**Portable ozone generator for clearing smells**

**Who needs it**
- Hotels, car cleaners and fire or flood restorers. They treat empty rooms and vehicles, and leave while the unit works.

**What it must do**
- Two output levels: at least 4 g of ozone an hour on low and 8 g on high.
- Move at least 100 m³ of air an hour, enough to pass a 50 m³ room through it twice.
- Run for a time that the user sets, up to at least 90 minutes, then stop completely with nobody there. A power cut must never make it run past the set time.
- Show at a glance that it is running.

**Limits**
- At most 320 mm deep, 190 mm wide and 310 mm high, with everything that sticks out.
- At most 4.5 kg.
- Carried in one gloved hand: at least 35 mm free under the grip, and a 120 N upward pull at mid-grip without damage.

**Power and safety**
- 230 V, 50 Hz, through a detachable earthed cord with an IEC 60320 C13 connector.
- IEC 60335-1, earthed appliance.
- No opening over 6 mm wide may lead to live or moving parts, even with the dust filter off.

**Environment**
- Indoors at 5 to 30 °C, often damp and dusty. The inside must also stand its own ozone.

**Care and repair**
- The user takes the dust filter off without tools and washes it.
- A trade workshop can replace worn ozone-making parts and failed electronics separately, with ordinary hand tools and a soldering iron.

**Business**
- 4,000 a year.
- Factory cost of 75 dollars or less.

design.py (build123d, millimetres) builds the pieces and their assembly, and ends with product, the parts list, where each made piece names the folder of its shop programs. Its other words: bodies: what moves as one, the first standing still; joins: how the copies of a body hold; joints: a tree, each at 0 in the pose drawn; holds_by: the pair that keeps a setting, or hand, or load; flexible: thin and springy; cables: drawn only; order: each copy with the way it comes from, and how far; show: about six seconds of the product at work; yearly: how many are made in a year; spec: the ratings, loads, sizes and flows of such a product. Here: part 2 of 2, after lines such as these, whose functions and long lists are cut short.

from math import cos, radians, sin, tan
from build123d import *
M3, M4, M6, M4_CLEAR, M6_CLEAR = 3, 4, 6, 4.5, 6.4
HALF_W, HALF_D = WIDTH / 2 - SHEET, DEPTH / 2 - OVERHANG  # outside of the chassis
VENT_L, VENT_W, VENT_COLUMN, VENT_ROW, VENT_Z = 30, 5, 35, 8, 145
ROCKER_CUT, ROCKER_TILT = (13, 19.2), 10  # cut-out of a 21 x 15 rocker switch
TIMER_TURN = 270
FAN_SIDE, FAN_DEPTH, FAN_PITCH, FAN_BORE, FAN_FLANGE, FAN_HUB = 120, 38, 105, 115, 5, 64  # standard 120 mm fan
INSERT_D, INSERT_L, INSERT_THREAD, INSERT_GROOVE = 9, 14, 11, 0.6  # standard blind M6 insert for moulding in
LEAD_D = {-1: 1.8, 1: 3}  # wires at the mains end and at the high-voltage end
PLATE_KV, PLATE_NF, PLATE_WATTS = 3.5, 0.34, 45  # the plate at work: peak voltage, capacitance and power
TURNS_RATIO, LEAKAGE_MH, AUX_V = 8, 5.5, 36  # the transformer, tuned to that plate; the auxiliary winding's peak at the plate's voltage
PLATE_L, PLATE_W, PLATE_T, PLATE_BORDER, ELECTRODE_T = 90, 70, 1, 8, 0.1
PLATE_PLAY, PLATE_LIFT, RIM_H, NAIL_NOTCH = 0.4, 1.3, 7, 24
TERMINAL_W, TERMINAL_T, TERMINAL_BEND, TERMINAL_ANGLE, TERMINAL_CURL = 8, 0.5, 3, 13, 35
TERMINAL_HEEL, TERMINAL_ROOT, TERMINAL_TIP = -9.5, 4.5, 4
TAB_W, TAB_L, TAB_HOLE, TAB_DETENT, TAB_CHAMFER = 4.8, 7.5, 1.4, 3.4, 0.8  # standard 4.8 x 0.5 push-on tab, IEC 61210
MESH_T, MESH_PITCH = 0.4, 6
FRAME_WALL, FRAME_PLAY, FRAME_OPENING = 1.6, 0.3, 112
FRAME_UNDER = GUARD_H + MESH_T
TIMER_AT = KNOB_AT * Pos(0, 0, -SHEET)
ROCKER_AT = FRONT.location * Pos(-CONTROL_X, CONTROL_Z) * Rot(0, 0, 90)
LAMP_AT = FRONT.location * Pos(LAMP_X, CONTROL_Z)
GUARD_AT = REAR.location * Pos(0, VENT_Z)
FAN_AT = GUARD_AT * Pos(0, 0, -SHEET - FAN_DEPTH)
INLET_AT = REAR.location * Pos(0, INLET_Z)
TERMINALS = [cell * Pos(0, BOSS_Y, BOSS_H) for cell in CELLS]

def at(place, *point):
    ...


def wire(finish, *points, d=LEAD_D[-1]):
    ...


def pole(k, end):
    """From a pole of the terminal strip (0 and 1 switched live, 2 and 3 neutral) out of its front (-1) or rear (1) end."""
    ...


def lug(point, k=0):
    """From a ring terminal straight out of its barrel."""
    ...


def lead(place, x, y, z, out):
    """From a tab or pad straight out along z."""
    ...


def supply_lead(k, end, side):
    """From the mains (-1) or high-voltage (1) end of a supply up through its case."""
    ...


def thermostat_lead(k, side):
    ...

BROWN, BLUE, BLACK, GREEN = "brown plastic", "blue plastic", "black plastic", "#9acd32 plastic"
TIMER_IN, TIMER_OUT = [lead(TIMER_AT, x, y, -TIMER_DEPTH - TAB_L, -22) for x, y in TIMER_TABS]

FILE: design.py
harness = [  # no clamp of the strip takes more than two wires, in a twin ferrule
    wire(BROWN, *lead(INLET_AT, -7, 3, -32, -12), (5, 40, 40), (5, -40, 40), (30, -58, 48), *TIMER_IN[::-1]),
    wire(BROWN, *TIMER_OUT, (42, -60, 58), (15, -60, 44), (-8, -52, 24), *pole(1, 1)[::-1]),
    wire(BLUE, *lead(INLET_AT, 7, 3, -32, -12), (-2, 40, 25), *pole(3, 1)[::-1]),
    wire(BROWN, *pole(0, -1), *pole(1, -1)[::-1]),
    wire(BLUE, *pole(2, -1), *pole(3, -1)[::-1]),
    wire(BLACK, *pole(0, 1), (-11, -46, 18), (-11, 20, 22), (-12, 70, 58), at(FAN_AT, 1.5, -72, 1), at(FAN_AT, 1.5, -FAN_SIDE / 2, 1)),
    wire(BLACK, *pole(2, 1), (12, 20, 30), (12, 70, 58), at(FAN_AT, -1.5, -72, 1), at(FAN_AT, -1.5, -FAN_SIDE / 2, 1)),
    wire(BROWN, *pole(1, -1), (-14, -100, 30), (-10, -86, 48), *lead(LAMP_AT, -2.5, 0, -29, -8)[::-1]),
    wire(BLUE, *pole(2, -1), (2, -100, 30), (6, -86, 48), *lead(LAMP_AT, 2.5, 0, -29, -8)[::-1]),
    wire(BROWN, *pole(0, -1), (-30, -100, 24), (-38, -88, 46), *lead(ROCKER_AT, 0, 0, -20, -12)[::-1]),
    wire(BROWN, *pole(1, 1), (-10, -30, 40), (-10, 20, 72), (-9, 26, 90), *thermostat_lead(0, 1)[::-1]),
    wire(BLACK, *lead(ROCKER_AT, 7, 0, -20, -12), (-30, -70, 70), (6, -30, 76), (9, -8, 90), *thermostat_lead(1, 1)[::-1]),
    wire(BROWN, *thermostat_lead(0, -1), (-6, 13, 88), (4, -10, 66), (20, -44, 70), (48, -44, 68), *supply_lead(0, -1, -1)[::-1]),
    wire(BLACK, *thermostat_lead(1, -1), (6, 6, 88), (-6, -14, 70), (-20, -38, 68), (-36, -37, 64), *supply_lead(1, -1, -1)[::-1]),
    wire(BLUE, *pole(3, 1), (14, -48, 45), (32, -39, 64), *supply_lead(0, -1, 1)[::-1]),
    wire(BLUE, *pole(2, 1), (-8, -50, 45), (-30, -46, 72), (-48, -40, 68), *supply_lead(1, -1, 1)[::-1]),
    wire(GREEN, *lead(INLET_AT, 0, 7, -32, -12), (10, 74, 36), (22, 76, 18), *lug(0)[::-1]),
    wire(GREEN, *lug(2), (-46, 80, 48), (-32, 74, 24), *lug(1, 2)[::-1]),
    wire(GREEN, *lug(3), (22, -4, 70), (10, 10, 54), (9, 60, 20), (-2, 92, 15), *lug(1, 0)[::-1]),
    wire(GREEN, *lug(4), (-22, 30, 70), (-7, 40, 56), (-6, 66, 28), (-10, 80, 16), *lug(1, 1)[::-1]),
]
for k, side in enumerate((1, -1)):  # each secondary: one end to the contact spring, the other to the earthed heat sink
    tab = at(TERMINALS[k], 0, TERMINAL_HEEL - TAB_L, TERMINAL_T / 2)
    over_foot = [(side * x, y, z) for x, y, z in ((56, 56, 72), (61, 48, 80), (58, 28, 70), (53, 16, 62))]
    harness.append(wire("red silicone", *supply_lead(k, 1, -side), *over_foot, (*tab[:2], tab[2] - 16), tab, d=LEAD_D[1]))
    harness.append(wire("black silicone", *supply_lead(k, 1, side), (side * 36, 56, 68), (side * 27, 48, 74), *lug(3 + k, 1)[::-1], d=LEAD_D[1]))


def copies(name, count):
    return [f"{name}-{k + 1}" for k in range(count)]


def made(folder, material, finish):
    return {"folder": folder, "material": material, "finish": finish}


def bought(name, material, finish, **more):
    return {"bought": name, "material": material, "finish": finish, **more}


def stainless(name):
    return bought(name, "stainless steel 304", "stainless steel")


def put(*names, way, travel=30):
    return {"put": [copy for name in names for copy in ([name] if isinstance(name, str) else name)], "from": way, "travel": travel}


def supply_steps(n):
    side = 3 - 2 * n
    outside, inside = [side, 0, 0], [-side, 0, 0]
    return {"group": f"supply {n}", "steps": [
        {"put": [f"Supply case-{n}"]},
        {"group": f"board {n}", "steps": [
            {"put": [f"Driver board-{n}"]},
            put(f"Transformer-{n}", f"Transformer core-{n}", way=ABOVE),
            put(copies("Transformer screw", 2 * n)[-2:], way=BELOW),
        ]},
        put(f"@board {n}", way=BELOW, travel=50),
        put(copies("Board screw", 4 * n)[-4:], way=BELOW),
        put(f"Plate holder-{n}", way=ABOVE),
        put(copies("Holder screw", 4 * n)[-4:], way=ABOVE),
        put(f"Heat sink-{n}", way=inside),
        put(copies("Sink screw", 2 * n)[-2:], way=outside),
        put(f"Thermostat cap-{n}", f"Thermostat body-{n}", f"Thermostat tabs-{n}", way=inside),
        put(copies("Thermostat screw", 2 * n)[-2:], f"Earth washer-{3 + n}", way=inside),
        *[put(ring, way=inside) for ring in copies("Earth ring terminal", 5 + 2 * n)[-2:]],
        put(f"Sink earth screw-{n}", way=inside),
        put(f"Contact spring-{n}", way=outside),
        put(f"Contact screw-{n}", way=outside),
        {"put": [f"Ozone plate-{n}", f"Plate electrode-{n}"], "path": [[side * (PLATE_T + PLATE_LIFT) / 2, 0, 0], [0, 0, PLATE_W + 10]]},
    ]}


ABOVE, BELOW, FORE, AFT = [0, 0, 1], [0, 0, -1], [0, -1, 0], [0, 1, 0]
FAN = "mains axial fan 120 x 120 x 38, 230 V, 160 m3/h"
TIMER = "spring-wound timer switch with escapement, 120 min, 250 V 16 A, 6 mm D shaft"
SWITCH = "rectangular rocker switch 21 x 15, cut-out 19.2 x 13, 1-pole, 6 A"
LAMP = "panel indicator lamp 10 mm with 13 mm dome, neon, 230 V AC, red"
STRIP = "terminal strip, 4 poles, 4 mm2, 450 V, 32 A"
FOOT = "rubber foot 15 x 10, screw hole M3, 5 kg"
PLATE = f"ceramic ozone plate 90 x 70 x 1, 5 g/h, {PLATE_KV} kV, 18 kHz, {PLATE_WATTS} W"
TRANSFORMER = f"high-voltage ferrite transformer EE40, 1 : {TURNS_RATIO}, leakage {LEAKAGE_MH} mH, {PLATE_KV} kV at 18 kHz, 50 W, with {AUX_V} V auxiliary winding, encapsulated"
THERMOSTAT = "snap disc thermostat KSD301, 90 C, opens when hot, 250 V 10 A"  # cuts off its supply if the air stops

product = {
    "name": "ozone generator",
    "yearly": 4000,
    "pieces": {
        "Chassis": made("chassis", "stainless steel 304", "stainless steel"),
        "Cover": made("cover", "stainless steel 304", "stainless steel"),
        "Handle": made("handle", "bakelite", "black plastic"),
        "Knob": made("knob", "ABS", "silver paint"),
        "Timer box": made("timer_box", "ABS V0", "black plastic"),
        "Supply case": made("supply_case", "ABS V0", "black plastic"),
        "Driver board": made("driver_board", "FR4", "green"),
        "Plate holder": made("plate_holder", "PBT-GF30 V0", "black plastic"),
        "Heat sink": made("heat_sink", "aluminium 6063-T6", "aluminium"),
        "Contact spring": made("contact_spring", "stainless spring steel 301", "stainless steel") | {"flexible": True},
        "Fan guard": made("fan_guard", "ABS V0", "black plastic"),
        "Filter frame": made("filter_frame", "ABS", "black plastic"),
        "Filter mesh": bought("woven stainless filter mesh, 30 mesh, for a 120 mm fan", "stainless steel 304", "stainless steel", grams=12),
        "Ozone plate": bought(PLATE, "alumina ceramic", "white ceramic", grams=24),
        "Plate electrode": bought(PLATE, "silver-palladium metal", "#3a3560 paint", grams=0.5),  # fired on
        "Thermostat cap": bought(THERMOSTAT, "aluminium", "aluminium", grams=2.3),
        "Thermostat body": bought(THERMOSTAT, "phenolic", "black plastic", grams=2.4),
        "Thermostat tabs": bought(THERMOSTAT, "tinned brass", "tin", grams=0.8),
        "Transformer": bought(TRANSFORMER, "PBT-GF30 V0", "black plastic", grams=50),
        "Transformer core": bought(TRANSFORMER, "ferrite", "dark grey plastic", grams=50),
        "Fan frame": bought(FAN, "die-cast aluminium", "black paint", grams=341),
        "Fan rotor": bought(FAN, "steel hub with pa6 blades", "dark grey plastic", grams=209),
        "Timer": bought(TIMER, "phenolic", "dark grey plastic", grams=65),
        "Timer shaft": bought(TIMER, "zinc steel", "zinc steel", grams=5),
        "Knob clip": bought("knob clip, split spring ring for a 9 mm hub, 4 x 0.5", "spring steel", "zinc steel", grams=0.4),
        "Switch housing": bought(SWITCH, "pa66", "black plastic", grams=2.8),
        "Switch rocker": bought(SWITCH, "pa66", "black plastic", grams=0.9),
        "Lamp": bought(LAMP, "pc", "#7a1414 plastic", grams=2.4, threads=[{"male": True, "d": 10, "pitch": 1, "from": [0, 0, 0], "to": [0, 0, -15]}]),
        "Lamp nut": bought(LAMP, "pa66", "black plastic", grams=0.3, threads=[{"male": False, "d": 10, "pitch": 1, "from": [0, 0, 0], "to": [0, 0, 3]}]),
        "Inlet": bought("IEC appliance inlet C14, 10 A, with fuse 5 x 20 T2A in the live, snap-in, 1 mm panel", "pa6", "black plastic", grams=17),
        "Terminal strip housing": bought(STRIP, "pa6", "white plastic", grams=6),
        "Terminal strip tubes": bought(STRIP, "brass", "brass", grams=7),
        "Earth ring terminal": bought("crimp ring terminal M4, bare, 0.5-1.5 mm2", "copper, tinned", "tin", grams=0.6),
        "Earth washer": stainless("serrated lock washer DIN 6798 M4"),
        "Foot": bought(FOOT, "rubber", "black rubber", grams=1.5),
        "Foot washer": bought(FOOT, "zinc steel", "zinc steel", grams=0.4),
        "Handle insert": bought("blind knurled insert for moulding in, M6, 9 x 14", "brass", "brass", grams=4.5, threads=[{"male": False, "d": M6, "pitch": 1, "from": [0, 0, 0], "to": [0, 0, INSERT_THREAD]}]),
        "Handle washer": stainless("large washer ISO7093 M6, 18 x 1.6"),
        "Handle lock washer": stainless("serrated lock washer DIN 6798 M6"),
        "Handle screw": stainless("ISO7045 M6x12"),
        "Timer screw": stainless("TAPPING 3.9x13"),
        "Earth screw": stainless("ISO7045 M4x12"),
        "Sink earth screw": stainless("ISO7045 M4x8"),
        "Sink screw": stainless("ISO7045 M3x8"),
        "Strip screw": stainless("ISO7045 M3x10"),
        **{name: stainless("ISO7045 M4x16") for name in ("Fan screw", "Fan earth screw")},
        **{name: stainless("ISO7045 M3x6") for name in ("Foot screw", "Thermostat screw")},
        **{name: stainless("ISO7380 M4x6") for name in ("Cover screw", "Supply screw")},
        **{name: stainless("ISO10511 M4") for name in ("Fan nut", "Earth nut", "Fan earth nut")},
        **{name: stainless("TAPPING 2.9x9.5") for name in ("Holder screw", "Contact screw")},
        **{name: stainless("TAPPING 2.9x8") for name in ("Board screw", "Transformer screw")},
    },
    "bodies": {"frame": ["Chassis-1"], "knob": ["Knob-1", "Knob clip-1", "Timer shaft-1"], "rocker": ["Switch rocker-1"], "rotor": ["Fan rotor-1"]},
    "joins": [
        ["Switch housing-1", "Chassis-1", "snap"],
        ["Inlet-1", "Chassis-1", "snap"],
        ["Filter frame-1", "Fan guard-1", "snap"],
        ["Knob-1", "Timer shaft-1", "press"],
        ["Knob clip-1", "Knob-1", "clamp"],
        *[[insert, "Handle-1", "overmould"] for insert in copies("Handle insert", 2)],
        *[[f"Transformer-{n}", f"Driver board-{n}", "solder"] for n in (1, 2)],
    ],

    "joints": [
        {"name": "timer", "type": "hinge", "on": "frame", "moves": "knob", "at": at(TIMER_AT, 0, 0, 0), "axis": AFT, "range": [0, TIMER_TURN], "holds_by": ["Timer-1", "Timer shaft-1"]},  # an escapement lets it run back in 120 minutes
        {"name": "high", "type": "hinge", "on": "frame", "moves": "rocker", "at": at(ROCKER_AT, 0, 0, 1), "axis": [-1, 0, 0], "range": [0, 2 * ROCKER_TILT], "holds_by": ["Switch housing-1", "Switch rocker-1"]},
        {"name": "fan", "type": "hinge", "on": "frame", "moves": "rotor", "at": at(FAN_AT, 0, 0, 0), "axis": AFT},
    ],
    "cables": harness,  # wired before the timer box and the lid go on; its push-on sleeves and ties aren't drawn
    "order": [
        {"put": ["Chassis-1"]},
        put(copies("Foot", 4), copies("Foot washer", 4), way=BELOW),
        put(copies("Foot screw", 4), copies("Earth screw", 2), way=BELOW),
        put(copies("Earth washer", 2), way=ABOVE),
        *[put(ring, way=ABOVE) for ring in copies("Earth ring terminal", 4)],
        put(copies("Earth nut", 2), way=ABOVE),
        put("Inlet-1", way=AFT, travel=40),
        put("Switch housing-1", "Switch rocker-1", way=FORE),
        put("Lamp-1", way=FORE, travel=40),
        put("Lamp nut-1", way=AFT, travel=40),
        put("Terminal strip housing-1", "Terminal strip tubes-1", way=ABOVE),
        put(copies("Strip screw", 2), way=ABOVE),
        put("Timer-1", "Timer shaft-1", way=AFT),
        put("Timer box-1", way=AFT, travel=50),
        put(copies("Timer screw", 2), way=FORE),
        {"group": "knob", "steps": [{"put": ["Knob-1"]}, put("Knob clip-1", way=AFT)]},
        put("@knob", way=FORE),
        put("Fan frame-1", "Fan rotor-1", way=FORE, travel=50),
        put("Fan guard-1", way=AFT),
        put(copies("Fan screw", 4), way=AFT),
        {"put": copies("Fan nut", 4)[:2], "path": [[0, -14, 0], [15, 0, 0]]},
        {"put": copies("Fan nut", 4)[2:], "path": [[0, -14, 0], [-15, 0, 0]]},
        *[put(name, way=FORE) for name in ("Earth washer-3", "Earth ring terminal-5", "Fan earth screw-1")],
        {"put": ["Fan earth nut-1"], "path": [[0, 12, 0], [-15, 0, 0]]},
        supply_steps(1),
        supply_steps(2),
        put("@supply 1", way=ABOVE, travel=220),
        put("@supply 2", way=ABOVE, travel=220),
        put(copies("Supply screw", 4), way=ABOVE, travel=15),
        {"group": "lid", "steps": [
            {"put": copies("Handle insert", 2)},
            put("Handle-1", way=ABOVE),  # moulded round them
            put("Cover-1", way=BELOW),
            put(copies("Handle washer", 2), way=BELOW),
            put(copies("Handle lock washer", 2), way=BELOW),
            put(copies("Handle screw", 2), way=BELOW),
        ]},
        put("@lid", way=ABOVE, travel=220),
        put(copies("Cover screw", 12)[:6], way=[1, 0, 0]),
        put(copies("Cover screw", 12)[6:], way=[-1, 0, 0]),
        put("Filter mesh-1", way=AFT),
        put("Filter frame-1", way=AFT),
    ],
    "show": [
        {"move": {"high": 2 * ROCKER_TILT}, "seconds": 0.6},
        {"move": {"timer": TIMER_TURN, "fan": 720}, "light": True, "seconds": 1.4},
        {"move": {"timer": 0, "fan": 3600}, "seconds": 3.5, "steady": True},
        {"move": {"high": 0}, "light": False, "seconds": 0.6},
    ],
    "spec": {
        "size": [285, 170, 276],  # over knob, screw heads and handle
        "grams": 3700,
        "loads": [{"on": "Handle-1", "newtons": 120, "way": ABOVE}],
        "volts": 230,
        "watts": 125,
        "flows": [{"of": "air", "in": at(GUARD_AT, 0, 8 * MESH_PITCH, FRAME_UNDER + FRAME_WALL / 2), "out": (VENT_COLUMN / 2, 2 - HALF_D, VENT_Z + VENT_ROW / 2)}],
    },
}
